We run street patrols for city traffic police and build our own field equipment. The police want a wheeled patrol robot that looks like an officer, with a torso and a turning head under a peaked cap. It reads number plates, photographs offenders and warns them by voice. We need about 20 a year. It must work an 8 hour shift at up to 2 m/s on our 48 V chargers, in rain and full sun. It has to climb 15 degree ramps and stay parked on them facing either way, and cross a 50 mm ledge with one wheel. If it dies in the road, someone must be able to push it away.

Keep it under 1.85 m tall, 1.4 m long and 160 kg. It must pass a 900 mm gap running straight and turn round in a 4.5 m lane. The zoom camera should sit at least 1.25 m up, look 150 degrees to each side, 15 down and 25 up. Up front it carries our usual 16-line laser scanner, 112 mm across and 84 high. People will lean on it and tug at it: allow 500 N straight back on the top of the front guard, 200 N back on the top of the scanner and 300 N sideways at the neck, without damage.

Aim for 20,000 euros a robot in parts and outside work, and no more than 20,000 for all the tooling. Our workshop cuts, welds, machines and assembles, and we have the usual outside firms for castings, mouldings, laminates, formed plastics, printing, gears, springs, extrusions, coating, harnesses and circuit boards.

## Design

**What the street asks**

At the 160 kg limit each wheel carries about 392 N. A 15 degree ramp needs 160 × 9.81 × sin 15° = 406 N, plus 30 N of rolling drag. The knocks on guard, scanner and neck are the load cases for the parts that carry them.

**1. Four large wheels, the front pair steered**

Two driven wheels with 200 mm castors would be simpler. To climb a 50 mm ledge, one such castor needs 1.73 × 392 = 680 N, but two rear tyres grip with only 0.7 × 784 = 549 N. A 390 mm wheel needs 0.9 × 392 = 353 N.

Skid steering needs no linkage. Turning on the spot, though, drags every tyre sideways and takes about 78 N m a side, or 156 N m in all, nearly twice the climbing torque.

So I steer the front wheels. The wheelbase is 770 mm and the inner wheel turns 35 degrees. The turning centre lies 770 / tan 35° + 280 = 1,380 mm from the middle, and the outer tyre sweeps a circle of about 4.0 m.

Both tracks are 720 mm. With 610 mm at the rear, the push at the neck, 300 × 1.317 = 395 N m, would be about what tips a 130 kg robot: 130 × 9.81 × 0.305 = 389 N m.

**2. One motor, one rear brake, one differential**

The ramp takes 436 N × 0.195 m = 85 N m. A 3.2 N m, 3,000 rpm motor through 30:1 gives about 86 N m at 90% efficiency, and 2.04 m/s. Two hub motors would control each wheel, but they double the controllers and brakes, which the price argues against. The cost is that one rear wheel on ice takes most of the drive and the brake away.

The spring-applied brake gives 8 × 30 = 240 N m at the wheels, more than the 0.7 × 784 × 0.195 = 107 N m that the tyres can grip on the level, so they slip before the gearbox's 200 N m is reached. Its latching hand release lets a dead robot roll.

Each half shaft is 20 mm alloy steel at its seats, in a 6204 bearing at the wheel end.

**3. A front axle that can tilt**

Each axle is welded to two swing arms and stands on two coil-over dampers with 30 mm of travel each way. Such an axle cannot tilt against its pivots, so on a ledge one wheel would hang. The front arms therefore hang on a bolster that rolls 5 degrees each way on a 16 mm shoulder screw. A 50 mm ledge needs 4.0 degrees on the 720 mm track. The front springs then shift only about 30 N from one rear wheel to the other.

**4. Steering that rides with the axle**

A motor on the frame would steer the wheels whenever the springs move, so it stands on the front beam. Turning both tyres at standstill takes about 2 × 0.7 × 392 × 0.093 = 51 N m, a little more near full lock. The controller allows 35 N m steadily and 70 N m at peak. The 8 × 7 × 28 key sees 93 MPa at that peak.

**5. A steel frame below, a twin mast above**

The frame is welded from 40 × 40 × 2 mm S235 tube. Bolted aluminium profile would need a bracket at every joint.

The battery lies low between the axles. It holds 48 × 60 = 2,880 Wh in 18 kg, or 160 Wh/kg, which lithium-ion packs reach. Electronics at full rating take about 135 W, the released brake 25 W and level driving about 90 W, 250 W in all, and converters of 90% efficiency lose 18 W more. Before steering and the head's motors, a shift takes 268 × 8 = 2,144 Wh; a 40 Ah pack would hold only 1,920 Wh.

A single central post would stand where the neck's bearings and cables must go. Two 40 × 80 × 3 mm aluminium posts leave 130 mm between them. The neck load puts 300 × 0.733 = 220 N m on their feet. Even if each post bends alone, that is 110,000 / 9,200 = 12 MPa, where welded 6061 bears about 110 MPa.

The scanner stands on its own steel post through the deck, so the formed deck does not have to carry it. The post's foot is weakest at its front screws, where 73 mm of its 86 mm width is left: 200 N × 236 mm on 73 × 5 mm gives 156 MPa, under S235's 235 MPa.

The guard is a 25 × 2 mm steel hoop. Each leg takes 250 N × 240 mm = 60 N m, or 78 MPa.

**6. A head that turns without winding up its cables**

The head sits on a hollow spindle in two 6008 bearings 117 mm apart. Four cables pass through its 28 mm bore. A 2.7 N m gear motor and a 3:1 belt give about 7.5 N m; a 20 m/s wind on the head needs under 2 N m. Travel is 170 degrees each way, and hardened pins stop it at 172.8, so a hand cannot twist the cables off.

The camera tilts on a worm gear motor of 3.5 N m, against less than 0.2 N m of camera weight. The worm holds it with the power off.

**7. Skins for twenty a year**

Injection moulds for shells this size would swallow the tooling budget. Hand-laid laminate has cheap moulds but costs long hours on every copy. I choose vacuum-formed ABS for nose, tail, flanks, deck and torso: 3 mm, and 2.5 mm for the torso. This asks for draft, open backs and trimmed edges. Small covers are printed. The head shells, face and peak are ASA, which bears sun.

**Making**

- Frame, axles, guard: sawn, bent and laser-cut steel, welded and coated. Axle bores are finished after welding.
- Hubs, shafts, spindle, neck housing: turned. Knuckles and steering arm: milled.
- Sill, trays, brackets: laser-cut, and bent where they need flanges.
- Bought: wheels, dampers, gearbox, motors, battery, bearings, sensors, controllers.

**Wiring**

Drive and steering have a controller each; the head's two motors share one. The stop button drops the drive and steering contactors, cuts the head's motors and sets the brake. The cables to drive and steering go down through a split grommet in the sill and are tied to a frame rail, with slack loops to the axles. Each lower shell's leads end in plugs under the sill, apart from the isolator's and charge socket's heavy leads on the tail.

**Assembly and service**

1. Weld and coat; press in bushes; build both axles.
2. Shim the bolster's pads, then hang axles and dampers.
3. Fit belly plate, battery, sill, electronics and mast.
4. Fit nose, tail, flanks, guard and wheels.
5. Fit neck, deck, scanner, torso and head.

The battery slides out behind the left flank with the robot on its wheels. The main and branch fuses sit behind the rear hatch, the charge fuse under the sill.

**Check against the brief**

- Height 1.65 m, length 1.24 m, width 720 + 136 = 856 mm with wheels straight: met. That leaves 22 mm a side in the 900 mm gap; whether it steers that straight is to be tested.
- Turning circle about 4.0 m: met.
- Mass: between 131 and 147 kg. Met on estimate as drawn, to be weighed. Front brakes, the bolster's lock and the larger pack must share the 160 − 147 = 13 kg that are left; whether they can is to be worked out.
- 2 m/s: 2.04 m/s by gearing, but 4 mm of tyre squash uses up the margin; to be tested. 15 degree climb: 85 of 86 N m at 160 kg, to be tested.
- Parking on 15 degrees: missed nose down. Only the rear wheels are braked, and they slip at about 14 degrees dry and 10 wet. Nose up they hold dry, with 0.7 × 784 × cos 15° = 530 N against 406 N; wet is to be tested. Each front wheel must get a spring-applied brake too, of at least 406 × 0.195 / 2 = 40 N m and with a hand release. Nose up with a rear wheel on ice, only the front pair holds, and as the uphill pair it slips at much the same 14 degrees: no parking on icy ramps unless the differential gets a lock and a test clears it.
- 50 mm ledge: met dry, as it takes 353 + 30 = 383 N of the motor's 86 / 0.195 = 441 N; wet grip is to be tested. The bolster allows about 63 mm at the rear wheels.
- 8 hours on 48 V: met with a new pack by the sum as drawn; an ordinary shift is to be tested. The pack gives 2,880 / 8 = 360 W, which leaves 360 − 268 = 92 W. The head's two motors take (30 + 8) / 0.9 = 42 W of that at full rating, so 50 W are left for steering. That motor draws 18 × 12 / 0.9 = 240 W at full work, so it may work a fifth of the time. The front brakes must live on the same 50 W; whether they can is to be worked out. Aged to 80%, the pack gives 288 W, under the 268 + 42 = 310 W due before steering: a larger pack is to be worked out. Whether the buyer's chargers suit it and its 15 A socket is to be asked.
- Pushing when dead: the brake release lets it roll, and once the front brakes are in, all three must be released; the push it takes, with the steering unpowered, is to be tested.
- Camera 1.40 m up, 170 degrees each way, 20 down, 30 up: met.
- Scanner, 112 × 84 mm: fits its 113 mm well, with 106 mm of height under the hood.
- Officer's look, plates, photographs, voice: torso, capped head, cameras and two loudspeakers are drawn; reading range and loudness are to be tested.
- 500 N on the guard: the hoop holds, at 78 of 235 MPa; its 5 mm mounting plate, which bends between hoop and screws, is to be tested.
- 200 N on the scanner: the post holds; the flex of the 4 mm sill under it is to be tested.
- 300 N at the neck: missed as a steady push. Mast and spindle hold (the spindle sees 300 × 67 / 4,775 = 4 MPa), and with the front axle held level the 720 mm tracks bear 131 × 9.81 × 0.36 = 463 N m against the push's 395 N m. But a rear wheel lifts well before that, since the front axle can roll. A short tug is to be tested. The bolster must lock whenever the robot stands. How far the mast must also come down, so that a push on the move with the bolster free cannot tip it either, is to be worked out; the camera's 1.25 m allows just under 0.15 m.
- Rain and sun: to be tested.
- Cost: not costed; each robot and the tooling must be priced against their 20,000 euros before release. Formed and printed skins and the single drive motor serve it; the front brakes, the bolster's lock and the larger pack count against it.

One more weak spot: the computers are reached only by lifting off head, torso, scanner and deck.

The model that follows has no front brakes, no lock on the bolster, no larger pack and no lower mast yet. I won't release it until the front brakes and the cure for tipping are in.

design.py (build123d, millimetres) builds the pieces and their assembly, and ends with product, the parts list, where each made piece names the folder of its shop programs. Its other words: bodies: what moves as one, the first standing still; joins: how the copies of a body hold; joints: a tree, each at 0 in the pose drawn; stops: copies that meet at the end of a range; loops: pins that close a linkage; couples: gears, screws, belts and cables; rolls: how it runs on the floor; springs: their two ends; cables: drawn only; order: each copy with the way it comes from, and how far; show: about six seconds of the product at work; along: threaded on before the wire is fixed; bends: pressed aside as the other moves; yearly: how many are made in a year; spec: the ratings, loads, sizes and flows of such a product; drives: what moves each axis; unit: two parts of one bought reducer or screw. Part 1 of 5:

FILE: design.py
"""Road patrol robot of the traffic police. The nose points to -y, the robot's left is +x."""

import functools
import math
from bisect import bisect
from itertools import accumulate

from build123d import *


# ---------------------------------------------------------------- main sizes
WHEELBASE, FRONT_TRACK, REAR_TRACK = 770, 720, 720
TYRE_D, TYRE_W = 390, 136
AXLE_Y, AXLE_Z = WHEELBASE / 2, TYRE_D / 2
PAN_Y = 90  # the head's axis, behind the middle of the wheelbase
PAN_POSE = 15

# ---------------------------------------------------------------- lower body
WALL = 3
DRAFT, TAIL_DRAFT = 3, 10
BOND = 0.2  # adhesive under what is bonded to a curved shell
NOSE_Y, TAIL_Y = -570, 530
PLAN = [(190, NOSE_Y), (216, -562), (254, -524), (294, -452), (332, -315), (346, -130), (341, 60), (311, 270), (268, 420), (222, 498), (150, TAIL_Y)]
HEM_Z, HEM_GAP, SEAM_Z, SEAM_H = 165, 1, 572, 14
PANEL_Y = 345  # the joints between nose, flanks and tail
ARCH_Z, ARCH_X, ARCH_EDGE = 470, 235, 10
NOSE_SIDE = [(142, 100), (142, 372), (245, ARCH_Z), (420, ARCH_Z)]
TAIL_SIDE = [(205, 100), (205, 420), (255, ARCH_Z), (420, ARCH_Z)]
# y, z, corner radius; the arches clear the tyres at full lock, bump and roll
FRONT_ARCH = [(-136, 100, 0), (-141, 308, 200), (-250, ARCH_Z, 55), (-500, ARCH_Z, 0), (-500, 100, 0)]
REAR_ARCH = [(163, 100, 0), (163, 275, 200), (284, ARCH_Z, 25), (500, ARCH_Z, 0), (500, 100, 0)]
NOSE_RELIEF = [(ARCH_X, -440), (185, -495)]  # half width and front end of the two steps that clear damper and beam
TAIL_RELIEF = (ARCH_X, 435)
BULGE, BULGE_Z, BULGE_BEVEL, BULGE_R = 16, 476, 22, 15  # the raised panel on each flank
BULGE_FRONT = [(-50, 100), (-204, BULGE_Z)]
BULGE_REAR = [(166, 100, 0), (166, 275, 200), (318, 520, 0), (500, 520, 0), (500, 100, 0)]
LAMP_Z, LAMP_H = 530, 42
BLUE_Y, BLUE_L, RED_Y, RED_L = -97, 126, 195, 92
LAMP_STUD, LAMP_BACK = 13, (48, 8)  # a stud's distance from the lens's end; how much shorter and lower the opening is than the lens
RANGER_PITCH, RANGER_D, RANGER_FLANGE, RANGER_SCREWS = 28, 22, (64, 36, 2.5), (54, 26)
RANGER_SCREW_D, LAMP_STUD_D = 3.4, 4.5  # clearance for M3 and M4
RANGER_FRONT, RANGER_SIDE, RANGER_REAR = (158, 492), (-262, 527), (110, 500)
RECESS_L, RECESS_H, RECESS_Z = 300, 70, 428
HEADLAMP_X, HEADLAMP_D = 112, 56
POD_TOP, POD_RIDGE, POD_FOOT = (168, 568), (150, 524, 38), (150, 476)  # width, height, and how far the ridge stands out
POD_LIP, POD_WINDOW, PLATE_SIZE = 3, (88, 34), (140, 50)
RECESS_DEEP, PANEL_THREAD, PANEL_HOLE = 14, 22, 22.5
SILL_T, SILL_INSET, SEAM_SQUEEZE = 4, 7, 1.5
ISOLATOR_AT, SOCKET_AT = (-70, 400), (70, 400)  # on the tail

# ---------------------------------------------------------------- deck and torso
# height, half width, front, rear, widest place, fullness of the front and of the rear
HUMP = [(600, 269, -532, 490, -10, 4.4, 3.1), (635, 264, -522, 484, 0, 4.2, 3.0), (668, 260, -504, 477, 18, 4.0, 3.0), (700, 257, -460, 471, 45, 3.7, 3.0),
        (740, 253, -384, 453, 75, 3.4, 2.9), (790, 248, -298, 420, 98, 3.2, 2.7), (850, 243, -222, 388, 108, 3.0, 2.6), (920, 236, -168, 366, 110, 3.1, 2.6),
        (1000, 224, -121, 352, 108, 3.3, 2.6), (1140, 199, -60, 330, 102, 3.4, 2.7), (1280, 168, -26, 304, 100, 3.3, 2.8)]
RING_POINTS = 32
SKIRT_Z, SKIRT_BLEND = 634, 20  # where the skirt blends into the hump
HEM_OF_TORSO, WAIST_Z, SHOULDER_Z = 845, 875, 1262
TORSO_WALL, LAP = 2.5, 3.4  # the torso laps over the deck
WAIST_R, SHOULDER_R = 10, 20
WAIST_OPENING, UPSTAND = (316, 390, 60), (10, 12)  # width, length, corner radius; width and height of the rim that keeps water out of it
DECK_SCREW, DECK_LEAN = (74, 695), 5  # the screw in each side of the hump, and how far that side leans in
DISPLAY_Z, DISPLAY_W, DISPLAY_H = 956, 182, 94
COLLAR_Z, COLLAR_W, COLLAR_H = 1190, 58, 102
COLLAR_LENSES = [(25, 22), (-21, 36)]  # place along the pod, diameter
OVAL_Z, OVAL_Y, OVAL_W, OVAL_H, OVAL_PROUD = 1018, 114, 84, 262, 3
HATCH_Z, HATCH_W, HATCH_H = 1030, 196, 250
PUCK_Z, PUCK_D, PUCK_H = 782, 58, 18
SCANNER_Y, SCANNER_Z, SCANNER_D, SCANNER_H = -522, 728, 112, 84  # its axis and its foot
WINDOW_Z = (744, 796)
COVER_D, COVER_Z = 144, (714, 838)
PEDESTAL_W, PEDESTAL_Y, FAIRING_L, WINDOW_BACK = 128, -510, 140, 15
FAIRING_W = 96
PEDESTAL_SCREWS = (33, 684)
PEDESTAL_FOOT, PEDESTAL_BACK = 658, -432  # its front wall and its shoulders end 2 thick where they run out on the deck
BEZEL_PROUD, COLLAR_PROUD, GLASS_T, SCREEN = 5, 5, 2, (160, 72, 12)
HATCH_SCREWS, HATCH_SEAT, HATCH_BOSS = (174, 190), -2, 30
HATCH_GAP, HATCH_T, HATCH_OPENING, TAPE = 1.4, 3, (HATCH_W - 50, HATCH_H - 30, 15), (6, 2)  # the hatch squeezes its foam tape by 30%
STOP_X, STOP_UP, STOP_SEAT, STOP_PANEL = 28, 70, 8, 4
LOUVRES, LOUVRE_LOW, LOUVRE_PITCH, LOUVRE_W, LOUVRE_H = 6, -96, 16, 120, 12
LOUVRE_DEEP, LOUVRE_RISE = 22, 26  # each slot climbs inward by twice its height
WAIST_SCREWS = [(side * 190, PAN_Y + way * 70) for side in (-1, 1) for way in (-1, 1)]
LIMITER, CUSHION = (9, 4.6, 20, 1.5), 2  # steel collars take those screws' preload, and rubber washers hold the deck
POST_Y, POST_HOLE = -462, (-470, 96, 58, 8)  # the scanner post's face; the deck's hole for it: middle, width, length, radius
SCANNER_SCREWS, HOOD_SCREWS = [(x, y) for x in (-22, 22) for y in (25, 41)], [(-30, 72), (30, 72)]
SCANNER_PLUG, WELL_FLOOR, GUTTER, DRAIN_D = (33, 18), 6, (5, 3), 4  # the plug's place and its hole; the gutter's width and depth
SHELF, SHELF_FRONT, SHELF_LEG, POST_SLEEVE = (86, 4), 17, 62, (10, 40)  # the steel bracket between scanner and post
PUCK_STUD, PUCK_PAD, NECK_HOLE, RING_SCREWS = 12, 2, 120, 86
RING_LIFT, RING_SPACER, NECK_GASKET = 1.5, 8, (206, 2)  # the neck ring stands on spacers, and a gasket fills the gap to the torso

# ---------------------------------------------------------------- head, measured from the foot of its cheeks
HEAD_Z = 1288
HEAD_W, HEAD_EDGE, HEAD_WALL = 262, 17, 3
CAP_Z, CAP_TILT = 220, 8  # the cap's rim at the pan axis; it rises toward the front
brim = lambda y: CAP_Z - y * math.tan(math.radians(CAP_TILT))
HEAD_SIDE = [(-135, 0, 20), (62, 0, 20), (76, 46, 18), (132, 68, 24), (132, brim(132), 24), (-124, brim(-124), 44), (-135, 130, 300)]  # y, z, corner radius
CHIN_W, CHIN_Z = 160, 22
FACE_W, FACE_EDGE = 226, 11
FACE_FRONT, FACE_BACK = -146, -90
FACE_SIDE = [(FACE_FRONT, 33, 16), (FACE_BACK, 33, 0), (FACE_BACK, 270, 0), (-122, 270, 0), (FACE_FRONT, 200, 60)]
BROW_W, BROW = 196, [(-170, 188, 0), (-120, 200, 8), (-112, 300, 0), (-170, 300, 0)]  # the recess between visor and peak
VISOR_W, VISOR_Z, VISOR_T = 198, (52, 186), 3
EYE_X, EYE_Z, EYE_D = 46, 170, 18
EAR = [(-80, 66, 24), (-80, -66, 24), (165, 0, 30)]
EAR_Z, EAR_RIM, EAR_H = 116, 13, 8
CAP_W, CAP_FRONT, CAP_REAR, CAP_FULL = 268, -146, 138, 3.2
CROWN_H, CROWN_SLOPE, CROWN_DOME, CROWN_R = 120, 10, 560, 24
BAND_H, BAND_T, BAND_END, PEAK_OUT, PEAK_DROOP, PEAK_T = 36, 4, 20, 56, 12, 4
DRUM_D, HEAD_PLATE_Z, HEAD_PLATE_T = 104, 29, 4
SHELL_SCREWS, FACE_SCREWS = [(104, -50), (104, 30)], (76, -77)
HEAD_LAP, CHEEK_DRAIN = (7, 2, 0.3), (100, -95)  # width, thickness and play of the lip behind the shells' seam
TAB_X, TAB_T, TAB_SEAT, TAB_SCREWS = 110, 9, 5, [(-48, 136), (-10, 126)]  # the cap's tabs are screwed under the ears; the left one passes behind the tilt motor
MAGNET, MAGNET_Z = (8, 6), 3.4 - TAB_SEAT  # magnets hold each ear plate on the heads of those screws

# ---------------------------------------------------------------- wheels and bumper
RIM_D, RIM_LIP, RIM_W = 203.2, 222, 110  # 8 inch bead seat
RIM_FACE, RIM_T, RIM_HUB, RIM_BORE, WHEEL_PCD, SPOKE_PAIRS = 24, 10, 90, 54, 70, 5
TREAD_BLOCKS, TREAD_DEEP, TREAD_GROOVE, TREAD_RIBS = 36, 7, 7, (-36, 0, 36)
BUMPER_D, BUMPER_BEND, BUMPER_W = 25, 50, 264
BUMPER_Y, BUMPER_ROOT, BUMPER_TOP, BUMPER_LOW = -648, -450, 388, 147.5
BUMPER_BARS = [(-562, BUMPER_LOW), (BUMPER_Y, 232), (BUMPER_Y, 302)]
CROSSBAR_D, CROSSBAR_L, COPE_D, COPE_GAP = 18, 245, 23, 0.45
PLUG_GRIP = 0.4  # the ribs of the tube plugs
COPE_X = (BUMPER_W - BUMPER_D + COPE_D) / 2 - COPE_GAP

# ---------------------------------------------------------------- frame
TUBE, TUBE_WALL, TUBE_R, BAR_T = 40, 2, 4, 10
RAIL_X, RAIL_Y, RAIL_Z = 85, (-490, 470), SEAM_Z - BAR_T - TUBE / 2
POST_AT, NOSE_POST_Y, CROSS_L, BEARER_L = 140, -470, 250, 380
MAST_SQUARE = 160  # four M8 screws
BEARERS = (-AXLE_Y, PAN_Y - MAST_SQUARE / 2, PAN_Y + MAST_SQUARE / 2, AXLE_Y)
NOSE_BAR, NOSE_BAR_Y, BUMPER_SCREWS = (230, 80), -485, (2 * RAIL_X, 50)
BUMPER_PLATE, BUMPER_PLATE_Y = (290, 100, 5), -495
EYE_L, PRESS = 48, 0.04  # the length of the bushes' cores and dampers' eyes; how much larger a bush is than its seat
CLEVIS_IN, CLEVIS_T, CLEVIS_W, CLEVIS_EYE, PIVOT_D = EYE_L + 0.5, 3, 32, 30, 12  # the bolt draws the ears on to the eye
# the front axle hangs on a bolster that rolls about the frame's middle, so that all four wheels keep their load over 62 of warp
BOLSTER_T, BOLSTER_GAP, BOLSTER_PLAY, BOLSTER_SCREW, ROLL = 20, 5, 0.1, 40, 5
BOLSTER_Y = POST_AT + TUBE / 2 + BOLSTER_GAP
RUB_X, RUB_D, ROLL_STOP, ROLL_STOP_Z = 100, 12, (60, 30, 6), AXLE_Z + 29.8
RUB_SHIM = (30, 12.5, 1)  # the shims under each rub pad are stacked at assembly, from 0 to 2, to set its play on the welded frame
PIVOT_Y = {-1: BOLSTER_Y + BOLSTER_T + CLEVIS_EYE, 1: POST_AT + TUBE / 2 + CLEVIS_EYE}  # front and rear
ARM_OVER = 22  # the swing arm's end beyond its pivot
ARM_L = {way: AXLE_Y - TUBE / 2 - y + ARM_OVER for way, y in PIVOT_Y.items()}
BUSH_D, BUSH_L, SLEEVE_D = 24, 44, 30
TRAVEL = 30  # of each damper, in and out
PAD_T, DAMPER_X, DAMPER_BALL = 8, 155, 24
DAMPER_LOW, DAMPER_HIGH = AXLE_Z + TUBE / 2 + PAD_T + CLEVIS_EYE, SEAM_Z - BAR_T - CLEVIS_EYE
DAMPER_L, DAMPER_D, DAMPER_BODY, ROD_D = DAMPER_HIGH - DAMPER_LOW, 30, 165, 10
COIL_D, COIL_WIRE, COIL_TURNS, COIL_SEATS, COIL_FREE = 50, 5, 11, (38, 62), 215  # 6.4 N/mm, 230 N at rest; the seats are measured from the lower and the upper eye
COIL_L = DAMPER_L - sum(COIL_SEATS)
BUMP_STOP, BUMP_SEAT = (26, ROD_D, 20), COIL_SEATS[0] + 35  # a rubber ring on the rod's collar cushions the last 9 of the stroke

# ---------------------------------------------------------------- steering
KINGPIN_X, KINGPIN_D, LOCK = FRONT_TRACK / 2 - 80, 16, 29  # at this lock of the steering arm the inner wheel stands at 35 deg and the outer at 26
BEAM_L, FORK_ROOT = 2 * (KINGPIN_X - 52), 118
KNUCKLE_H, KNUCKLE_R, KNUCKLE_OUT, KNUCKLE_BORE = 35.2, 20, 38, 20
LEVER, LEVER_ANGLE, LEVER_R, LEVER_T = 90, 12, 12, 16
LEVER_END = (-LEVER * math.sin(math.radians(LEVER_ANGLE)), LEVER * math.cos(math.radians(LEVER_ANGLE)))
STUB_DEEP, STUB_PIN = 22, 28
ROD_SPACER, ROD_WASHER, BALL_W, ROD_END_L, ROD_ENGAGED = 20, 3, 14, 43, 15
ROD_Z = AXLE_Z + LEVER_T / 2 + ROD_SPACER + BALL_W / 2
PITMAN_X, PITMAN_T, PITMAN_HUB, PITMAN_R, STEER_SHAFT, STEER_SHOULDER = 16, 20, 32, 24, 25, 30
PITMAN_STEP = PITMAN_R + 2  # where the hub steps down to the arm
STEER_KEY, STEER_KEYWAY, END_WASHER = (8, 28, 7), (4, 3.3), (34, 8.4, 4)  # DIN 6885: 93 MPa on the hub's flank at 70 N m
ROD_INNER, ROD_OUTER = (PITMAN_X, LEVER - AXLE_Y), (KINGPIN_X + LEVER_END[0], LEVER_END[1] - AXLE_Y)
ROD_L = round(math.dist(ROD_INNER, ROD_OUTER) - 2 * (ROD_END_L - ROD_ENGAGED))
STAND_X, STAND_L, STEER_PLATE_T, STEER_PCD, STEER_PILOT = 64, 77, 6, 66, 50
STEER_Z = AXLE_Z + TUBE / 2 + STAND_L  # the underside of the steering plate
RING_HUB, READER_GAP = (42, 9), 0.5  # the read heads' slots set the gap
STEER_RING, READER = 49, (35, 25, 10, 28, 17)  # reader: length, depth, thickness, screw pitch, from its face to its screws

# ---------------------------------------------------------------- hubs and rear axle
WHEEL_BEARING = (20, 47, 14)  # 6204
HUB_IN, HUB_FACE = 46, 80 + RIM_FACE  # from the kingpin
GEARBOX_W, FLANGE, FLANGE_T, FLANGE_R, FLANGE_SCREWS, FLANGE_PILOT = 90, 92, 8, 12, 68, 34
GEAR_WHEEL, GEAR_LAY, GEAR_PINION, MOTOR_ANGLE = 120, (24, 96), 16, 45  # 5:1 and 6:1
LAY_OFF = (GEAR_WHEEL + GEAR_LAY[0]) / 2
MOTOR_OFF = LAY_OFF + (GEAR_LAY[1] + GEAR_PINION) / 2
MOTOR_D, MOTOR_L, MOTOR_PCD, MOTOR_SHAFT = 110, 105, 80, 14
BRAKE_D, BRAKE_L, BRAKE_PCD = 103, 42.8, 90
RELEASE_Z, RELEASE_L, RELEASE_THROW = 34, 135, 12  # the hand release stands upright behind the left rear tyre
HOUSING_X, HOUSING_L, HOUSING_SPIGOT, DOWEL = 280, 60, 8, (6, 16)
DOWEL_SLOT, PILOT_LEAD = (DOWEL[0] + 1, DOWEL[0] + 0.03), 1  # the slot points at the flange's chamfered pilot bore: the pilot centres, and the dowel only clocks
AXLE_TUBE_L = HOUSING_X - GEARBOX_W / 2 - FLANGE_T
REAR_BEARING_X, REAR_FACE, SHAFT_X = 315, REAR_TRACK / 2 + RIM_FACE, 10
REAR_HUB_X = REAR_BEARING_X + WHEEL_BEARING[2]
KEY, KEY_L, KEY_DEEP, KEYWAY_R, KEYS_X = 6, 28, 3.5, 12.8, (28, 361)  # DIN 6885

# ---------------------------------------------------------------- battery, sill and electronics
BATTERY, TRAY_L, TRAY_H, TRAY_T, BELLY_T = (330, 220, 190), 412, 30, 1.5, 4
EDGE_BREAK = 0.3  # on both faces of the belly plate, whose rim a hand meets
FOAM, FOAM_GAP = (300, 28, 6), 4  # the straps squeeze the pads by a third
STRAP_Y, STRAP_W, STRAP_T, STRAP_FOOT, STRAP_SCREW = 60, 30, 2, 38, 190
TRAY_SCREWS, BATTERY_SOCKET = (2 * STRAP_SCREW, 50), (130, 46, 36, 16)  # pack, straps and tray slide out as one behind the left flank
LUG, LUG_T, LUG_L, LUG_HOLE = 30, 5, 36, 19
SIDE_LUGS, LOW_LUGS, END_LUG_X = (-400, -200, 60, 385), (-20, 110), 120  # the middle two only back the flank up
FLANK_LUG_Y, ACCESS_D, CLINCH_D = 322, 13, 8.75  # a flank's upper screws are driven through the arches' roofs
SILL_Z = SEAM_Z + SILL_T
LOOM_X, LOOM_Y, LOOM_D, LOOM_PCD = 150, -44, 50, 28
LOOM_CABLES = (8, 8, 9, 4, 5, 5, 0, 12)  # round the circle, and in its middle
SILL_SOCKETS = {"left": (260, -25), "right": (-260, -25), "nose": (-140, -44), "camera": (-200, -44), "tail": (-250, 165)}  # each shell's leads end in a plug under the sill
SOCKET_BACK, PLUG_L = 10, 50
TIES = [(1, -215), (1, 105), (1, 215), (-1, 90), (-1, 330)]  # along the left rail, with the cables outboard (1) or inboard
TIE_W, TIE_T, BUNDLE, BUNDLE_D = 7.6, 1.4, (34, -26), 24  # the cables' place is measured from the rail's middle
FAN_X, FAN, FAN_T, FAN_SCREWS, FAN_SLOT, FAN_SLOT_PITCH = 175, 80, 25, 71.5, 7, 10
SPEAKER_X, SPEAKER_Y, SPEAKER, SPEAKER_SCREWS = 150, -440, 66, 53
FILTER_T = 8
POST_W, POST_T, POST_TOP, POST_FOOT, POST_SCREWS = SHELF[0], 5, 712, 78, [(x, y) for x in (-30, 30) for y in (26, 48)]  # post and bracket have 1 of room a side in the pedestal
STAY, STAY_FOOT, STAY_STUDS = (36, 3), 36, [(24, -9), (24, 9)]  # the brackets behind the deck's side screws
BOX, BOX_Y, BOX_T, BOX_SCREWS = (410, 300, 45), -226, 3, [(x, y) for x in (-182, 182) for y in (-38, 45)]
EAR_T, FUSE_EAR_T, EAR_L = 3.6, 2, 11  # the mounting ears of bought units
# length, width, height, place on the box's floor or on the tray, turn
BOX_UNITS = {"Drive controller": (140, 88, 45, 108, -92, 0), "Converter 12 V": (110, 70, 38, -48, -92, 0), "Converter 5 V": (60, 44, 24, -160, -92, 90), "Steering controller": (86, 58, 30, 134, 3, 0),
             "Converter 24 V": (74, 54, 28, 0, 3, 0), "Attitude sensor": (34, 36, 18, -120, 3, 0)}
DIN_AT, DIN_L, DIN_END = (68, 97), 216, 10  # 35 mm rail, EN 60715
DIN_UNITS = {"Contactor": (36, 80, 70, (0, 38, -38)), "Safety relay": (22.5, 84, 90, (70,)), "Precharge relay": (22.5, 84, 70, (-70,))}  # width, depth, height, places along the rail
UNDER_UNITS = {"Charge fuse": (44, 26, 18, 245, -165, 90)}  # seen from under the sill
# the service panel stands behind the rear hatch, with the fuses and the plugs of head and lamps; its places are seen from behind
PANEL, PANEL_FOOT, PANEL_BACK = (250, 158, 3), 40, PAN_Y + 85
PANEL_SCREWS = [(x, PANEL_BACK - 26) for x in (-110, -45, 45, 110)]
PANEL_UNITS = {"Network switch": (96, 46, 28, -58, 128, 0), "Head controller": (66, 50, 22, 66, 128, 0)}
FUSE_AT, FUSE_RAIL = (64, 55), 110
FUSE_UNITS = {"Main fuse": (27, 80, 66, (19,)), "Branch fuse": (18, 80, 66, (-5, -24))}
BOARD, BOARD_AT, BOARD_SCREWS, BOARD_LIFT = (120, 80, 1.6), (-58, 55), (110, 70), 8
BOARD_PLUGS = {"supply": (-38, 30), "computers": (-20, 30), "rangers": (20, 30), "headlamps": (38, 30), "fans": (-38, -30), "control": (-20, -30), "blue": (20, -30), "red": (38, -30)}
RACK, RACK_Y, RACK_T, MOUNT_H = (330, 230), 305, 3, 15
RACK_MOUNTS = [(x, y) for x in (-150, 0, 150) for y in (-107, 107)]
RACK_UNITS = {"Computer": (122, 110, 58, 84, -26, 0), "Image processor": (110, 100, 50, -84, -26, 0), "Router": (96, 46, 28, -80, 62, 0)}

# ---------------------------------------------------------------- mast, neck and tilt
MAST, MAST_WALL, MAST_X, FOOT = (40, 80), 3, 85, (240, 200, 8)
WAIST_PLATE, DECK_PLATE = (416, 170, 6), (236, 180, 10)
DECK_PLATE_Z = SHOULDER_Z - TORSO_WALL - DECK_PLATE[2]
MAST_L = DECK_PLATE_Z - SILL_Z - FOOT[2]
NECK_BEARING, NECK_BORE, NECK_PILOT, NECK_PCD = (40, 68, 15), 28, 78, 102  # 6008
NECK_L, NECK_FOOT_PCD, PAN_PLATE_T = 124, 77, 4
NECK_Z = DECK_PLATE_Z - NECK_L  # the housing's foot
BELT_PITCH, BELT_W, BELT_TEETH, PULLEYS, BELT_C = 5, 9, 70, (48, 16), 91.42  # HTD 5M
BELT_Z, PULLEY_L, PAN_RING, PAN_RING_L, PAN_NUT_L = NECK_Z - 18, 25, 81, 18, 9
SLIDE, SLIDE_SCREWS, SLIDE_TRAVEL = (72, 46, 4), (58, 28), (-4, 2)  # the motor's plate slides to fit and tighten the belt
PAN_MOTOR, PAN_PCD, READER_SPACER = (42, 117), 32, 30
SPINDLE_Z, SPINDLE_TOP, DRUM_PCD = NECK_Z - 55, 1284, 70
SPIGOT, SPIGOT_SCREW_Z, SPIGOT_SCREWS = (48, 20), SPINDLE_TOP + 12, (60, 120)  # two screws under the back of the head free it from the spindle
RING_D, RING_H = 210, 10.5
RING_Z = SHOULDER_Z + RING_LIFT
# under the neck ring a pin in the spindle's collar meets one in the shoulder plate just past the pan's range, so that no hand winds up the cables
PAN_PIN_D, PAN_PIN_HOLE, PAN_STOP_R, PAN_STOP_L = 6, 5.98, 48, 20  # ISO 8734
PAN_DOG_L, PAN_DOG_DEEP, PAN_DOG_Z = 30, 14, SHOULDER_Z + 4
SPINDLE_COLLAR, SPINDLE_COLLAR_Z, RING_RECESS = 70, DECK_PLATE_Z + DECK_PLATE[2], (53, 7)  # the recess's radius and depth
TILT_Y, TILT_Z = -50, 110  # close behind the visor, so that the lens sees out over the whole tilt
YOKE_IN, YOKE_T, YOKE_L, CRADLE_W = 124, 3, 72, 92
TILT_HUB, HUB_PCD = (32, 2, 16, 12), 24  # flange and its thickness, boss, length
TILT_SCREWS = [(y, z) for y in (-13, 35) for z in (-15, 15)]
ZOOM, ZOOM_Y, ZOOM_SCREWS = (64, 120, 66), -10, 30
TILT_RANGE, PAN_RANGE = (-30, 20), 170
# a second pin in the cradle meets the ends of an arc slot in the yoke just past the tilt's range; the head controller finds its zero there
TILT_PIN_D, TILT_SLOT, TILT_STOP_R, TILT_STOP_ANGLE = 7.97, 10.5, 26, -50  # the pin lies behind and below the axis
TILT_STOP_AT = (TILT_STOP_R * math.cos(math.radians(TILT_STOP_ANGLE)), TILT_STOP_R * math.sin(math.radians(TILT_STOP_ANGLE)))
ZOOM_LOOP = [(19, 64), (45, 75), (74, 80), (101, 89), (117, 113), (106, 139), (79, 145)]  # y, z of the camera's lead: a free loop of 290 in the back of the head takes up the tilt

# ---------------------------------------------------------------- turned pieces
# the outside and the bore, each as (diameter, length) from z = 0; a third word is a thread's pitch, or "groove"
PIVOT_SLEEVE = [(SLEEVE_D, BUSH_L + 2)], [(BUSH_D, BUSH_L + 2)]
BOLSTER_BOSS = [(SLEEVE_D, TUBE + 2 * (BOLSTER_GAP - 2 - BOLSTER_PLAY))], []
BOSS_SEAT = BOLSTER_SCREW - BOLSTER_T - 4 - 2 * BOLSTER_PLAY
RUB_PAD = [(RUB_D + 0.1, 10), (RUB_SHIM[0], BOLSTER_GAP - BOLSTER_PLAY - RUB_SHIM[2])], []
STEERING_STAND = [(32, STAND_L)], []
KINGPIN = [(12, 19, 1.75), (9.4, 3, "groove"), (KINGPIN_D - 0.04, TUBE + 2 * PAD_T - 0.2), (25, 6)], []
STUB_AXLE = [(KNUCKLE_BORE + PRESS, STUB_DEEP), (27, HUB_IN - KNUCKLE_OUT), (20, HUB_FACE - HUB_IN - 5), (13, 4, "groove"), (16, 22, 2)], []
FRONT_HUB = [(58, HUB_FACE - HUB_IN - 12), (RIM_HUB, 12), (RIM_BORE - 0.1, 5)], [(46.98, 14), (41, HUB_FACE - HUB_IN - 32), (46.98, 23)]
HUB_SPACER = [(27, HUB_FACE - HUB_IN - 32)], [(20.25, HUB_FACE - HUB_IN - 32)]
HUB_COLLAR = [(27, 5)], [(16.25, 5)]
TIE_ROD = [(10, 24, 1.5), (7.8, 3, "groove"), (14, ROD_L - 54), (7.8, 3, "groove"), (10, 24, 1.5)], []
BEARING_HOUSING = [(TUBE - 2 * TUBE_WALL - 0.4, HOUSING_SPIGOT), (62, HOUSING_L)], [(30, HOUSING_SPIGOT + REAR_BEARING_X - HOUSING_X - 3), (41, 3), (47, 14), (49.5, 1.85, "groove"), (47, HOUSING_X + HOUSING_L - REAR_HUB_X - 1.85)]
HALF_SHAFT = [(19.98, 40), (22, REAR_BEARING_X - SHAFT_X - 48), (27, 8), (20.01, REAR_FACE - REAR_BEARING_X - 1), (13, 4, "groove"), (16, 22, 2)], []
REAR_HUB = [(28, 2), (30, 12), (44, REAR_FACE - REAR_HUB_X - 26), (RIM_HUB, 12), (RIM_BORE - 0.1, 5)], [(20.03, REAR_FACE - REAR_HUB_X), (44, 5)]
NECK_HOUSING = [(88, NECK_L - 8), (116, 8), (NECK_PILOT - 0.06, 8)], [(67.98, 15), (62, NECK_L + 8 - 30), (67.98, 15)]
NECK_SPACER = [(46, NECK_L + 8 - 30)], [(40.4, NECK_L + 8 - 30)]
SPINDLE = [(40, 12, 1.5), (37.8, 3, "groove"), (40, DECK_PLATE_Z + 8 - SPINDLE_Z - 15), (48, SPINDLE_COLLAR_Z - DECK_PLATE_Z - 8), (SPINDLE_COLLAR, SPINDLE_TOP - SPINDLE_COLLAR_Z), (SPIGOT[0] - 0.05, SPIGOT[1])], [(NECK_BORE, SPINDLE_TOP + SPIGOT[1] - SPINDLE_Z)]
DRUM_SKIRT, DRUM_SEAT = 8, 46
DRUM_SCREW_Z = SPIGOT_SCREW_Z - SPINDLE_TOP + DRUM_SKIRT
NECK_DRUM = [(DRUM_D, HEAD_Z + HEAD_PLATE_Z - SPINDLE_TOP + DRUM_SKIRT)], [(92, DRUM_SKIRT), (SPIGOT[0], SPIGOT[1] + 1), (NECK_BORE, HEAD_Z + HEAD_PLATE_Z - SPINDLE_TOP - SPIGOT[1] - 1)]
RING_BORE = [(RING_RECESS[0] + 0.5, 0), (RING_RECESS[0], 0.5), RING_RECESS, (37.5, RING_RECESS[1]), (37, RING_RECESS[1] + 0.5), (37, RING_H - 0.5), (37.5, RING_H)]
NECK_RING = [(RING_D / 2 - 0.5, 0), (RING_D / 2, 0.5), (RING_D / 2, 5), (RING_D / 2 - 10, RING_H - 1), (60, RING_H)], RING_BORE  # radius and height


# ================================================================ outer forms
BOTTOM, TOP = (Align.CENTER, Align.CENTER, Align.MIN), (Align.CENTER, Align.CENTER, Align.MAX)


def rounded_outline(corners):
    """A sketch from (x, y, radius) corners."""
    with BuildSketch() as outline:
        Polygon(*[c[:2] for c in corners], align=None)
        for x, y, r in corners:
            if r:
                fillet(outline.vertices().sort_by_distance((x, y, 0))[0], r)
    face = outline.sketch.face()
    return face if face.normal_at().Z > 0 else -face


def grown(face, by):
    """A flat outline, larger all round."""
    if not by:
        return face
    face = Face(face.outer_wire().offset_2d(by, Kind.INTERSECTION))
    return face if face.normal_at().Z > 0 else -face


def side_spline(points, way=1):
    run = [0, *accumulate((b - a).length for a, b in zip(points, points[1:]))]
    return Edge.make_spline(points, [Vector(way, 0), Vector(-way, 0)], parameters=run, scale=False)


@functools.cache
def side_curve():
    return side_spline([Vector(*p) for p in PLAN])


@functools.cache
def plan(inset):
    """The lower body seen from above."""
    curve = side_curve()
    spots = [k / 200 for k in (0, 1, 2, 3, 4, 6, 8, 11, 15, 20, *range(30, 161, 10), 168, 174, 180, 185, 190, 194, 197, 200)]
    points = [curve.position_at(s) + Vector(0, 0, 1).cross(curve.tangent_at(s)) * inset for s in spots]
    left = side_spline(points)
    a, b = points[0], points[-1]
    right = side_spline([Vector(-p.X, p.Y) for p in points[::-1]], -1)
    return Face(Wire([left, Edge.make_line(b, (-b.X, b.Y)), right, Edge.make_line((-a.X, a.Y), a)]))


def on_side(y, z, side=1, inset=0.0):
    """The plane that touches the lower body's side at y, its z pointing out and its y up."""
    curve, low, high = side_curve(), 0.0, 1.0
    for _ in range(30):
        s = (low + high) / 2
        low, high = (s, high) if curve.position_at(s).Y < y else (low, s)
    p, t = curve.position_at(s), curve.tangent_at(s)
    out = Vector(side * t.Y, -t.X, 0)
    return Plane(Vector(side * p.X, p.Y, z) - out * inset, x_dir=Vector(0, 0, 1).cross(out), z_dir=out)


def on_nose(x, z):
    return Plane((x, NOSE_Y, z), x_dir=(1, 0, 0), z_dir=(0, -1, 0))


def on_tail(x, z):
    return Plane((x, TAIL_Y, z), x_dir=(-1, 0, 0), z_dir=(0, 1, 0))


def slab(x0, x1, y0, y1, z0, z1):
    return Solid.make_box(abs(x1 - x0), abs(y1 - y0), abs(z1 - z0), Plane((min(x0, x1), min(y0, y1), min(z0, z1))))


def arch_edges(part, inset):
    """The sharp edges between the skin and the wheel arches, which lie clear of the form's cut ends."""
    box, skin = part.bounding_box(), plan(inset).outer_wire()
    inside = lambda p: box.min.Z + 1 < p.Z < ARCH_Z + 30
    on_skin = lambda p: skin.distance_to((p.X, p.Y, 0)) < 0.05
    sharp = []
    for edge in part.edges():
        p = edge.position_at(0.5)
        if inside(p) and on_skin(p):
            normals = [f.normal_at(p) for f in part.faces() if any(edge.is_same(e) for e in f.edges())]
            if len(normals) == 2 and normals[0].dot(normals[1]) < 0.6:
                sharp.append(edge)
    return sharp


def end_arch(way):
    """The left wheel's room in nose (way -1) or tail (way 1), seen from the front."""
    side, radii = (NOSE_SIDE, (90, 100)) if way < 0 else (TAIL_SIDE, (80, 40))
    return rounded_outline([(*side[0], 0), (*side[1], radii[0]), (*side[2], radii[1]), (*side[3], 0), (side[3][0], side[0][1], 0)])


@functools.cache
def end_form(way, inset):
    """Nose or tail as a solid, running on past its trimmed edges."""
    arch = end_arch(way)
    root, tip = PANEL_Y - 20, 600
    widen = lambda y: inset + (y - PANEL_Y) * math.tan(math.radians(DRAFT if way < 0 else TAIL_DRAFT))
    with BuildPart() as form:
        extrude(Pos(0, 0, HEM_Z - 20) * plan(inset), SEAM_Z - HEM_Z + 40)
        add(slab(-400, 400, way * root, way * tip, 0, 700), mode=Mode.INTERSECT)
        wheel_room = Solid.make_loft([(Plane.XZ.offset(-way * y) * grown(arch, widen(y))).outer_wire() for y in (root - 10, tip)], ruled=True)
        add([wheel_room, wheel_room.mirror(Plane.YZ)], mode=Mode.SUBTRACT)
        fillet([e for e in arch_edges(form.part, inset) if abs(e.position_at(0.5).Y) > root + 1], ARCH_EDGE - inset)
    return form.part


def arch_draft(x):
    """How much the draft widens a flank's wheel arch at x."""
    return (x - PLAN[4][0]) * math.tan(math.radians(DRAFT))


@functools.cache
def flank_form(inset):
    """The left flank as a solid, running on past its trimmed edges."""
    root, tip = ARCH_X - 20, 400
    slope = BULGE / BULGE_BEVEL

    def wheel_room(corners, more=0):
        return Solid.make_loft([(Plane.YZ.offset(x) * grown(rounded_outline(corners), inset + more + arch_draft(x))).outer_wire() for x in (root - 10, tip)], ruled=True)

    with BuildPart() as bulge:
        levels = [(BULGE_Z - BULGE_BEVEL, -BULGE), (BULGE_Z + BULGE_BEVEL / 2, BULGE / 2)]
        drop = inset * (math.hypot(1, slope) - 1) / slope
        sections = [Pos(0, 0, z - drop) * plan(out + inset) for z, out in levels]
        loft(sections, ruled=True)
        extrude(sections[0], levels[0][0] - drop - HEM_Z + 20, dir=(0, 0, -1))
        add(slab(root, tip, -PANEL_Y, PANEL_Y, 0, 700), mode=Mode.INTERSECT)
        foot, top = (on_side(y, z) for y, z in BULGE_FRONT)
        normal = (top.origin - foot.origin).cross(top.z_dir + Vector(0, 1 / slope, 0)).normalized()
        normal = normal if normal.X > 0 else -normal
        split(bisect_by=Plane(foot.origin - normal * inset, z_dir=normal), keep=Keep.BOTTOM)
        outer = lambda e: e.center().X > PLAN[3][0] and HEM_Z < e.center().Z < levels[1][0] - 5
        fillet(bulge.edges().filter_by(lambda e: outer(e) and e.center().Y < PANEL_Y - 1), BULGE_R - inset)
        add(wheel_room(BULGE_REAR), mode=Mode.SUBTRACT)
        fillet(bulge.edges().filter_by(lambda e: outer(e) and e.center().Y > REAR_ARCH[0][0] - 10), ARCH_EDGE - inset)
        add(wheel_room(FRONT_ARCH, 2), mode=Mode.SUBTRACT)
    with BuildPart() as form:
        extrude(Pos(0, 0, HEM_Z - 20) * plan(inset), SEAM_Z - HEM_Z + 40)
        add(slab(root, tip, -PANEL_Y - 20, PANEL_Y + 20, 0, 700), mode=Mode.INTERSECT)
        add([wheel_room(FRONT_ARCH), wheel_room(REAR_ARCH)], mode=Mode.SUBTRACT)
        fillet([e for e in arch_edges(form.part, inset) if abs(e.position_at(0.5).Y) < PANEL_Y + 19], ARCH_EDGE - inset)
        add(bulge.part)
    return form.part


def hump_row(z):
    """The sizes of deck and torso at any height, on smooth curves through the rows."""
    k = min(max(bisect([r[0] for r in HUMP], z) - 1, 0), len(HUMP) - 2)
    rate = lambda i: [(b - a) / (HUMP[min(i + 1, len(HUMP) - 1)][0] - HUMP[max(i - 1, 0)][0]) for a, b in zip(HUMP[max(i - 1, 0)], HUMP[min(i + 1, len(HUMP) - 1)])]
    h = HUMP[k + 1][0] - HUMP[k][0]
    t = (z - HUMP[k][0]) / h
    return [(1 + 2 * t) * (1 - t) ** 2 * a + t * (1 - t) ** 2 * h * p + t * t * (3 - 2 * t) * b + t * t * (t - 1) * h * q for a, b, p, q in zip(HUMP[k], HUMP[k + 1], rate(k), rate(k + 1))]


def spaced(half):
    """A closed ring of evenly spaced points, from the fine points of its left half, rear to front."""
    run = [0, *accumulate(math.dist(a, b) for a, b in zip(half, half[1:]))]
    points = []
    for k in range(RING_POINTS + 1):
        s = run[-1] * k / RING_POINTS
        i = min(bisect(run, s) - 1, len(half) - 2)
        f = (s - run[i]) / (run[i + 1] - run[i])
        points.append(Vector(*(a + (b - a) * f for a, b in zip(half[i], half[i + 1]))))
    return [*points, *(Vector(-p.X, p.Y, p.Z) for p in points[-2:0:-1])][::-1]


def oval_ring(z, half, front, rear, widest, full_front, full_rear):
    fine = []
    for k in range(721):
        s, c = math.sin(k * math.pi / 720), math.cos(k * math.pi / 720)
        full, long = (full_rear, rear - widest) if c > 0 else (full_front, widest - front)
        r = (abs(s) ** full + abs(c) ** full) ** (-1 / full)
        fine.append((half * r * s, widest + long * r * c, z))
    return spaced(fine)


def set_in(ring, below, above, inset):
    """A level ring moved in so that the surface through it lies inset below the one through all three."""
    points = []
    for k, p in enumerate(ring):
        normal = (ring[(k + 1) % len(ring)] - ring[k - 1]).cross(above[k] - below[k]).normalized()
        level = Vector(normal.X, normal.Y, 0)
        points.append(p - level * (inset / level.dot(level)))
    return points


def ring_wire(points):
    points = points[-1:] + points[:-1]
    return Wire([Edge.make_spline(points, periodic=True, parameters=list(range(len(points) + 1)))])


@functools.cache
def hump_ring(z):
    return oval_ring(*hump_row(z))


def hump(inset, low, high, count):
    levels = [low + (high - low) * k / count for k in range(count + 1)]
    return Solid.make_loft([ring_wire(set_in(hump_ring(z), hump_ring(z - 1), hump_ring(z + 1), inset)) for z in levels])


def top_edge(part):
    return part.faces().sort_by(Axis.Z)[-1].edges()


@functools.cache
def torso_form(inset):
    with BuildPart() as form:
        add(hump(inset, HEM_OF_TORSO - 20, SHOULDER_Z - inset, 12))
        fillet(top_edge(form.part), SHOULDER_R - inset)
    return form.part


@functools.cache
def deck_form(inset):
    curve, z = side_curve(), SEAM_Z + SEAM_H
    edge = spaced([(0, TAIL_Y, z), *((p.X, p.Y, z) for p in (curve.position_at(1 - k / 200) for k in range(201))), (0, NOSE_Y, z)])
    crease = set_in(hump_ring(SKIRT_Z), hump_ring(SKIRT_Z - 1), hump_ring(SKIRT_Z + 1), LAP)
    skirt = [[a + (b - a) * f for a, b in zip(edge, crease)] for f in (-0.15, 1.2)]
    with BuildPart() as form:
        add(hump(LAP + inset, SKIRT_Z - 24, WAIST_Z - inset, 16))
        fillet(top_edge(form.part), WAIST_R - inset)
        add(Solid.make_loft([ring_wire(set_in(ring, *skirt, inset)) for ring in skirt], ruled=True))
        fillet(form.edges().filter_by(lambda e: all(abs((e @ s).Z - SKIRT_Z) < 2 * WALL for s in (0, 0.5, 1))), SKIRT_BLEND + inset)
    return form.part


def on_hump(z, where, inset=0.0, y=OVAL_Y):
    """The plane that touches deck or torso on its "front", "back" or "left" line, its z pointing out and its y up."""
    point = lambda z: {"front": lambda r: Vector(0, r[2], z), "back": lambda r: Vector(0, r[3], z), "left": lambda r: Vector(r[1], y, z)}[where](hump_row(z))
    across = {"front": Vector(1, 0, 0), "back": Vector(-1, 0, 0), "left": Vector(0, 1, 0)}[where]
    out = across.cross(point(z + 10) - point(z - 10)).normalized()
    return Plane(point(z) - out * inset, x_dir=across, z_dir=out)


def opposite(place):
    """The same plane on the robot's other side."""
    flip = lambda v: Vector(-v.X, v.Y, v.Z)
    return Plane(flip(place.origin), x_dir=-flip(place.x_dir), z_dir=flip(place.z_dir))


def deck_screw_places():
    left = on_hump(DECK_SCREW[1], "left", LAP, DECK_SCREW[0])
    return [left, opposite(left)]


@functools.cache
def head_form(inset):
    with BuildPart() as form:
        extrude(Plane.YZ * grown(rounded_outline(HEAD_SIDE), -inset), HEAD_W / 2 - inset, both=True)
        fillet([e for f in form.faces().filter_by(Plane.YZ) for e in f.edges()], HEAD_EDGE - inset)
        chin = rounded_outline([(-CHIN_W / 2 - 8, -20, 0), (CHIN_W / 2 + 8, -20, 0), (CHIN_W / 2 - 4, CHIN_Z, 6), (-CHIN_W / 2 + 4, CHIN_Z, 6)])
        extrude(Plane.XZ * grown(chin, inset), HEAD_W, both=True, mode=Mode.SUBTRACT)
    return form.part


@functools.cache
def face_form(inset):
    with BuildPart() as form:
        extrude(Plane.YZ * grown(rounded_outline([(y + 30 * (y > -100), z + 20 * (z > 250), r) for y, z, r in FACE_SIDE]), -inset), FACE_W / 2 - inset, both=True)
        box = form.part.bounding_box()
        fillet([e for f in form.faces().filter_by(Plane.YZ) for e in f.edges() if e.center().Y < box.max.Y - 1 and e.center().Z < box.max.Z - 1], FACE_EDGE - inset)
        extrude(Plane.YZ * grown(rounded_outline(BROW), inset), BROW_W / 2 + inset, both=True, mode=Mode.SUBTRACT)
    return form.part


CAP_PLANE = Plane.XY.offset(CAP_Z).rotated((-CAP_TILT, 0, 0))


def cap_ring(z, out=0.0, forward=0.0):
    return ring_wire(oval_ring(z, CAP_W / 2 + out, CAP_FRONT - out - forward, CAP_REAR + out, 0, CAP_FULL, CAP_FULL))


@functools.cache
def cap_form(inset):
    """The crown, on the plane of its rim."""
    with BuildPart() as form:
        extrude(Face(cap_ring(-inset, -inset)), 2 * CROWN_H, dir=(0, 0, 1))
        with Locations(Location((0, 0, CROWN_H), (-CROWN_SLOPE, 0, 0)) * Location((0, 0, -CROWN_DOME), (0, 90, 0))):
            Sphere(CROWN_DOME - inset, mode=Mode.INTERSECT)
        fillet(form.edges().filter_by(lambda e: e.bounding_box().min.Z > 20), CROWN_R - inset)
    return form.part


# ================================================================ lower body
def ranger_holes(place):
    with Locations(place):
        with GridLocations(RANGER_PITCH, 0, 2, 1):
            Cylinder(PANEL_HOLE / 2, 30, mode=Mode.SUBTRACT)
        with GridLocations(*RANGER_SCREWS, 2, 2):
            Cylinder(RANGER_SCREW_D / 2, 30, mode=Mode.SUBTRACT)


def lamp_studs(long):
    return [(side * (long / 2 - LAMP_STUD), 0) for side in (-1, 1)]


@functools.cache
def end_blank(way):
    return end_form(way, 0) - end_form(way, WALL) & slab(-400, 400, way * PANEL_Y + way * 0.25, way * 600, HEM_Z + HEM_GAP, SEAM_Z)


def make_nose():
    with BuildPart() as nose:
        add(end_blank(-1))
        for half, y in NOSE_RELIEF:
            add(slab(-half, half, y, -PANEL_Y + 10, 100, 600), mode=Mode.SUBTRACT)
        with BuildSketch(on_nose(0, RECESS_Z)):
            SlotOverall(RECESS_L - 6, RECESS_H - 6)
        extrude(amount=10, both=True, mode=Mode.SUBTRACT)
        with Locations(on_nose(0, POD_RIDGE[1])):
            Cylinder(10, 20, mode=Mode.SUBTRACT)  # the drop camera's cable
        for side in (-1, 1):
            ranger_holes(on_nose(side * RANGER_FRONT[0], RANGER_FRONT[1]))
    return nose.part


def make_tail():
    with BuildPart() as tail:
        add(end_blank(1))
        add(slab(-TAIL_RELIEF[0], TAIL_RELIEF[0], PANEL_Y - 10, TAIL_RELIEF[1], 100, 600), mode=Mode.SUBTRACT)
        with Locations(on_tail(*ISOLATOR_AT), on_tail(*SOCKET_AT)):
            Cylinder(PANEL_HOLE / 2, 20, mode=Mode.SUBTRACT)
        for side in (-1, 1):
            ranger_holes(on_tail(side * RANGER_REAR[0], RANGER_REAR[1]))
    return tail.part


@functools.cache
def make_left_flank():
    with BuildPart() as flank:
        add(flank_form(0))
        add(flank_form(WALL), mode=Mode.SUBTRACT)
        add(slab(ARCH_X, 400, -PANEL_Y + 0.25, PANEL_Y - 0.25, HEM_Z, SEAM_Z), mode=Mode.INTERSECT)
        for y, long in ((BLUE_Y, BLUE_L), (RED_Y, RED_L)):
            with BuildSketch(on_side(y, LAMP_Z)):
                SlotOverall(long - LAMP_BACK[0], LAMP_H - LAMP_BACK[1])
                with Locations(*lamp_studs(long)):
                    Circle(LAMP_STUD_D / 2)
            extrude(amount=10, both=True, mode=Mode.SUBTRACT)
        ranger_holes(on_side(*RANGER_SIDE))
        with Locations(*[(x, y, ARCH_Z) for x, y in lug_holes("arch")]):
            Cylinder(ACCESS_D / 2, 20, mode=Mode.SUBTRACT)
    return flank.part


def make_right_flank():
    with BuildPart() as flank:
        add(mirror(make_left_flank(), Plane.YZ, mode=Mode.PRIVATE))
    return flank.part


def make_seam_strip():
    with BuildPart() as strip:
        extrude(plan(-3), SEAM_H + SEAM_SQUEEZE)
        fillet(strip.edges().filter_by(Axis.Z, reverse=True), 2.5)
        extrude(plan(SILL_INSET - 0.3), SILL_T + 0.1, mode=Mode.SUBTRACT)
        extrude(plan(14), SEAM_H + SEAM_SQUEEZE, mode=Mode.SUBTRACT)
    return strip.part


def make_nose_insert():
    """Its origin lies on the nose's face; z points out."""
    with BuildPart() as insert:
        with BuildSketch():
            SlotOverall(RECESS_L, RECESS_H)
        extrude(amount=1.5)
        with BuildSketch():
            SlotOverall(RECESS_L - 6.6, RECESS_H - 6.6)
        extrude(amount=-RECESS_DEEP - 3)
        with BuildSketch(Plane.XY.offset(-RECESS_DEEP)):
            SlotOverall(RECESS_L - 11, RECESS_H - 11)
        extrude(amount=20, mode=Mode.SUBTRACT)
        with GridLocations(2 * HEADLAMP_X, 0, 2, 1):
            Cylinder(PANEL_HOLE / 2, 60, mode=Mode.SUBTRACT)
    return insert.part


def pod_slope(upper):
    """The pod's face that carries the number plate, or the one under it."""
    (_, z), (_, ridge, out) = POD_TOP if upper else POD_FOOT, POD_RIDGE
    a, b = Vector(0, z - ridge, POD_LIP), Vector(0, 0, out)
    return Plane((a + b) / 2, x_dir=(1, 0, 0), z_dir=Vector(1, 0, 0).cross(a - b if upper else b - a))

def make_plate_pod():
    """Its origin lies on the nose's face, level with its ridge; z points out."""
    (top_w, top), (ridge_w, ridge, out), (_, foot) = POD_TOP, POD_RIDGE, POD_FOOT

    def wedge(i):
        with BuildPart() as solid:
            side = rounded_outline([(foot - ridge, -10, 0), (top - ridge, -10, 0), (top - ridge, POD_LIP, 0), (0, out, 0), (foot - ridge, POD_LIP, 0)])
            extrude(Plane.YZ * grown(side, -i), top_w, both=True)
            front = rounded_outline([(-top_w / 2 - 2, -9, 0), (top_w / 2 + 2, -9, 0), (ridge_w / 2 - 2, out + 9, 0), (2 - ridge_w / 2, out + 9, 0)])
            extrude(Plane.XZ * grown(front, -i), top_w, both=True, mode=Mode.INTERSECT)
        return solid.part

    with BuildPart() as pod:
        add(wedge(0))
        add(wedge(4), mode=Mode.SUBTRACT)
        split(bisect_by=Plane.XY)
        with BuildSketch(pod_slope(False)):
            RectangleRounded(POD_WINDOW[0] + 0.6, POD_WINDOW[1] + 0.6, 4.3)
        extrude(amount=-2, mode=Mode.SUBTRACT)
        with BuildSketch(pod_slope(False)):
            RectangleRounded(POD_WINDOW[0] - 11.4, 16.6, 2)
        extrude(amount=-6, mode=Mode.SUBTRACT)
    return pod.part


def make_number_plate():
    with BuildPart() as plate:
        with BuildSketch():
            RectangleRounded(*PLATE_SIZE, 3)
        extrude(amount=1)
    return plate.part


# ================================================================ deck, scanner covers and torso
def rimmed_deck(inset):
    """The deck's form with the upstand round its waist opening."""
    (wide, long, r), (out, high) = WAIST_OPENING, UPSTAND
    with BuildPart() as rim:
        with BuildSketch(Plane((0, PAN_Y, WAIST_Z - WALL - 1))):
            RectangleRounded(wide + 2 * (out + 3 - inset), long + 2 * (out + 3 - inset), r + out + 3 - inset)
        extrude(amount=high + WALL + 1 - inset, taper=TAIL_DRAFT)
        fillet(top_edge(rim.part), 7 - inset)
    with BuildPart() as deck:
        add([deck_form(inset), rim.part])
        waist = deck.faces().filter_by(Plane.XY).filter_by(lambda f: abs(f.center().Z - WAIST_Z + inset) < 0.01)[0]
        fillet(waist.inner_wires()[0].edges(), 3 + inset)
    return deck.part


def make_deck():
    with BuildPart() as deck:
        add(rimmed_deck(0))
        add(rimmed_deck(WALL), mode=Mode.SUBTRACT)
        split(bisect_by=Plane.XY.offset(SEAM_Z + SEAM_H))
        with BuildSketch(Plane.XY.offset(WAIST_Z + UPSTAND[1])):
            with Locations((0, PAN_Y)):
                RectangleRounded(*WAIST_OPENING)
            with Locations(*WAIST_SCREWS):
                Circle(LIMITER[0] / 2 + 1)
        extrude(amount=-UPSTAND[1] - WALL - 0.5, mode=Mode.SUBTRACT)
        with BuildSketch(Plane.XY.offset(SKIRT_Z)):
            with Locations((0, POST_HOLE[0])):
                RectangleRounded(*POST_HOLE[1:])
        extrude(amount=100, mode=Mode.SUBTRACT)
        with Locations(on_hump(PUCK_Z, "front", LAP)):
            Cylinder(PUCK_STUD / 2 + 0.25, 20, mode=Mode.SUBTRACT)
        with Locations(*deck_screw_places()):
            Cylinder(2.5, 20, mode=Mode.SUBTRACT)
    return deck.part


def make_torso():
    with BuildPart() as torso:
        add(torso_form(0))
        add(torso_form(TORSO_WALL), mode=Mode.SUBTRACT)
        split(bisect_by=Plane.XY.offset(HEM_OF_TORSO))
        with Locations((0, PAN_Y, SHOULDER_Z)):
            Cylinder(NECK_HOLE / 2, 20, mode=Mode.SUBTRACT)
            with PolarLocations(RING_SCREWS, 4, 45):
                Cylinder(RING_SPACER / 2 + 0.25, 20, mode=Mode.SUBTRACT)
        with BuildSketch(on_hump(DISPLAY_Z, "front")):
            RectangleRounded(DISPLAY_W - 14, DISPLAY_H - 14, 8)
        extrude(amount=20, both=True, mode=Mode.SUBTRACT)
        with BuildSketch(on_hump(COLLAR_Z, "front")):
            SlotOverall(COLLAR_H - 10, COLLAR_W - 10, rotation=90)
        extrude(amount=15, both=True, mode=Mode.SUBTRACT)
        with BuildSketch(on_hump(HATCH_Z, "back")):
            RectangleRounded(*HATCH_OPENING)
        extrude(amount=35, both=True, mode=Mode.SUBTRACT)
        with Locations(on_hump(HATCH_Z, "back")):
            with GridLocations(*HATCH_SCREWS, 2, 2):
                Cylinder(2.3, 90, mode=Mode.SUBTRACT)
    return torso.part


def patch(place, outline, proud, gap=BOND, deep=45):
    """A cover of even thickness that lies on the torso, in the coordinates of its place."""
    with BuildPart() as cover:
        extrude(outline, deep, both=True)
        add(place.to_local_coords(torso_form(-proud)), mode=Mode.INTERSECT)
        add(place.to_local_coords(torso_form(-gap)), mode=Mode.SUBTRACT)
    return cover.part


@functools.cache
def make_left_oval():
    with BuildSketch() as outline:
        SlotOverall(OVAL_H, OVAL_W, rotation=90)
    with BuildPart() as oval:
        add(patch(on_hump(OVAL_Z, "left"), outline.sketch, OVAL_PROUD))
    return oval.part


def make_right_oval():
    with BuildPart() as oval:
        add(mirror(make_left_oval(), Plane.YZ, mode=Mode.PRIVATE))
    return oval.part


def make_display_bezel():
    with BuildPart() as bezel:
        with BuildSketch(Plane.XY.offset(BEZEL_PROUD)):
            RectangleRounded(DISPLAY_W, DISPLAY_H, 9)
        extrude(amount=-20)
        add(on_hump(DISPLAY_Z, "front").to_local_coords(torso_form(-BOND)), mode=Mode.SUBTRACT)
        with BuildSketch(Plane.XY.offset(BEZEL_PROUD)):
            RectangleRounded(DISPLAY_W - 15, DISPLAY_H - 15, 8)
        extrude(amount=-GLASS_T - SCREEN[2] - 2.5)
        with BuildSketch(Plane.XY.offset(BEZEL_PROUD)):
            RectangleRounded(DISPLAY_W - 5.4, DISPLAY_H - 5.4, 6.3)
        extrude(amount=-GLASS_T, mode=Mode.SUBTRACT)
        with BuildSketch(Plane.XY.offset(BEZEL_PROUD)):
            Rectangle(SCREEN[0] + 0.6, SCREEN[1] + 0.6)
        extrude(amount=-GLASS_T - SCREEN[2], mode=Mode.SUBTRACT)
        Box(60, 30, 60, mode=Mode.SUBTRACT)  # for the plug
    return bezel.part


def make_display_window():
    with BuildPart() as window:
        with BuildSketch():
            RectangleRounded(DISPLAY_W - 6, DISPLAY_H - 6, 6)
        extrude(amount=GLASS_T)
    return window.part


def make_collar_pod():
    with BuildPart() as pod:
        with BuildSketch(Plane.XY.offset(COLLAR_PROUD)):
            SlotOverall(COLLAR_H, COLLAR_W, rotation=90)
        extrude(amount=-15)
        fillet(top_edge(pod.part), 2)
        add(on_hump(COLLAR_Z, "front").to_local_coords(torso_form(-BOND)), mode=Mode.SUBTRACT)
        with BuildSketch(Plane.XY.offset(2)):
            SlotOverall(COLLAR_H - 11, COLLAR_W - 11, rotation=90)
        extrude(amount=-16)
        with BuildSketch():
            SlotOverall(COLLAR_H - 15.4, COLLAR_W - 15.4, rotation=90)
        extrude(amount=-20, mode=Mode.SUBTRACT)
        for y, d in COLLAR_LENSES:
            with Locations((0, y)):
                Cylinder(d / 2 + 0.25, 20, mode=Mode.SUBTRACT)
        with Locations((-15, 5)):
            Cylinder(1.5, 20, mode=Mode.SUBTRACT)  # the microphone's port
    return pod.part


def make_rear_hatch():
    """Louvres that drain outward let the cooling air out; the flat seat takes the stop button and the reset key"""
    with BuildSketch() as outline:
        RectangleRounded(HATCH_W, HATCH_H, 25)
    place, inner = on_hump(HATCH_Z, "back"), STOP_SEAT - LOUVRE_DEEP
    with BuildPart() as hatch:
        add(patch(place, outline.sketch, HATCH_GAP + HATCH_T, HATCH_GAP))
        with BuildSketch(Plane((0, STOP_UP, STOP_SEAT))):
            SlotCenterToCenter(2 * STOP_X, 64)
        extrude(amount=-10)
        with Locations((0, 0, HATCH_SEAT - 10)):
            with GridLocations(*HATCH_SCREWS, 2, 2):
                Cylinder(6.5, 20)
        add(place.to_local_coords(torso_form(-BOND)), mode=Mode.SUBTRACT)
        add(slab(-LOUVRE_W / 2 - 3, LOUVRE_W / 2 + 3, LOUVRE_LOW - 4, LOUVRE_LOW + LOUVRES * LOUVRE_PITCH + LOUVRE_RISE, inner, STOP_SEAT))
        with BuildSketch(Plane.YZ):
            with Locations(*[(LOUVRE_LOW + k * LOUVRE_PITCH, 0) for k in range(LOUVRES)]):
                Polygon((0, STOP_SEAT), (LOUVRE_RISE - 1.5, inner + 1.3), (LOUVRE_RISE - 1.5, inner), (LOUVRE_RISE + LOUVRE_H, inner), (LOUVRE_H + 1.5, STOP_SEAT - 1.3), (LOUVRE_H + 1.5, STOP_SEAT), align=None)
        extrude(amount=LOUVRE_W / 2, both=True, mode=Mode.SUBTRACT)
        with BuildSketch(Plane((0, STOP_UP, STOP_SEAT - STOP_PANEL))):
            SlotCenterToCenter(2 * STOP_X, 56)
        extrude(amount=-20, mode=Mode.SUBTRACT)
        with Locations((-STOP_X, STOP_UP), (STOP_X, STOP_UP)):
            Cylinder(PANEL_HOLE / 2, 60, mode=Mode.SUBTRACT)
        with Locations(*[(x, y, STOP_SEAT) for x, y in grid(*HATCH_SCREWS)]):
            CounterBoreHole(2.3, 4.6, STOP_SEAT - HATCH_SEAT)
    return hatch.part
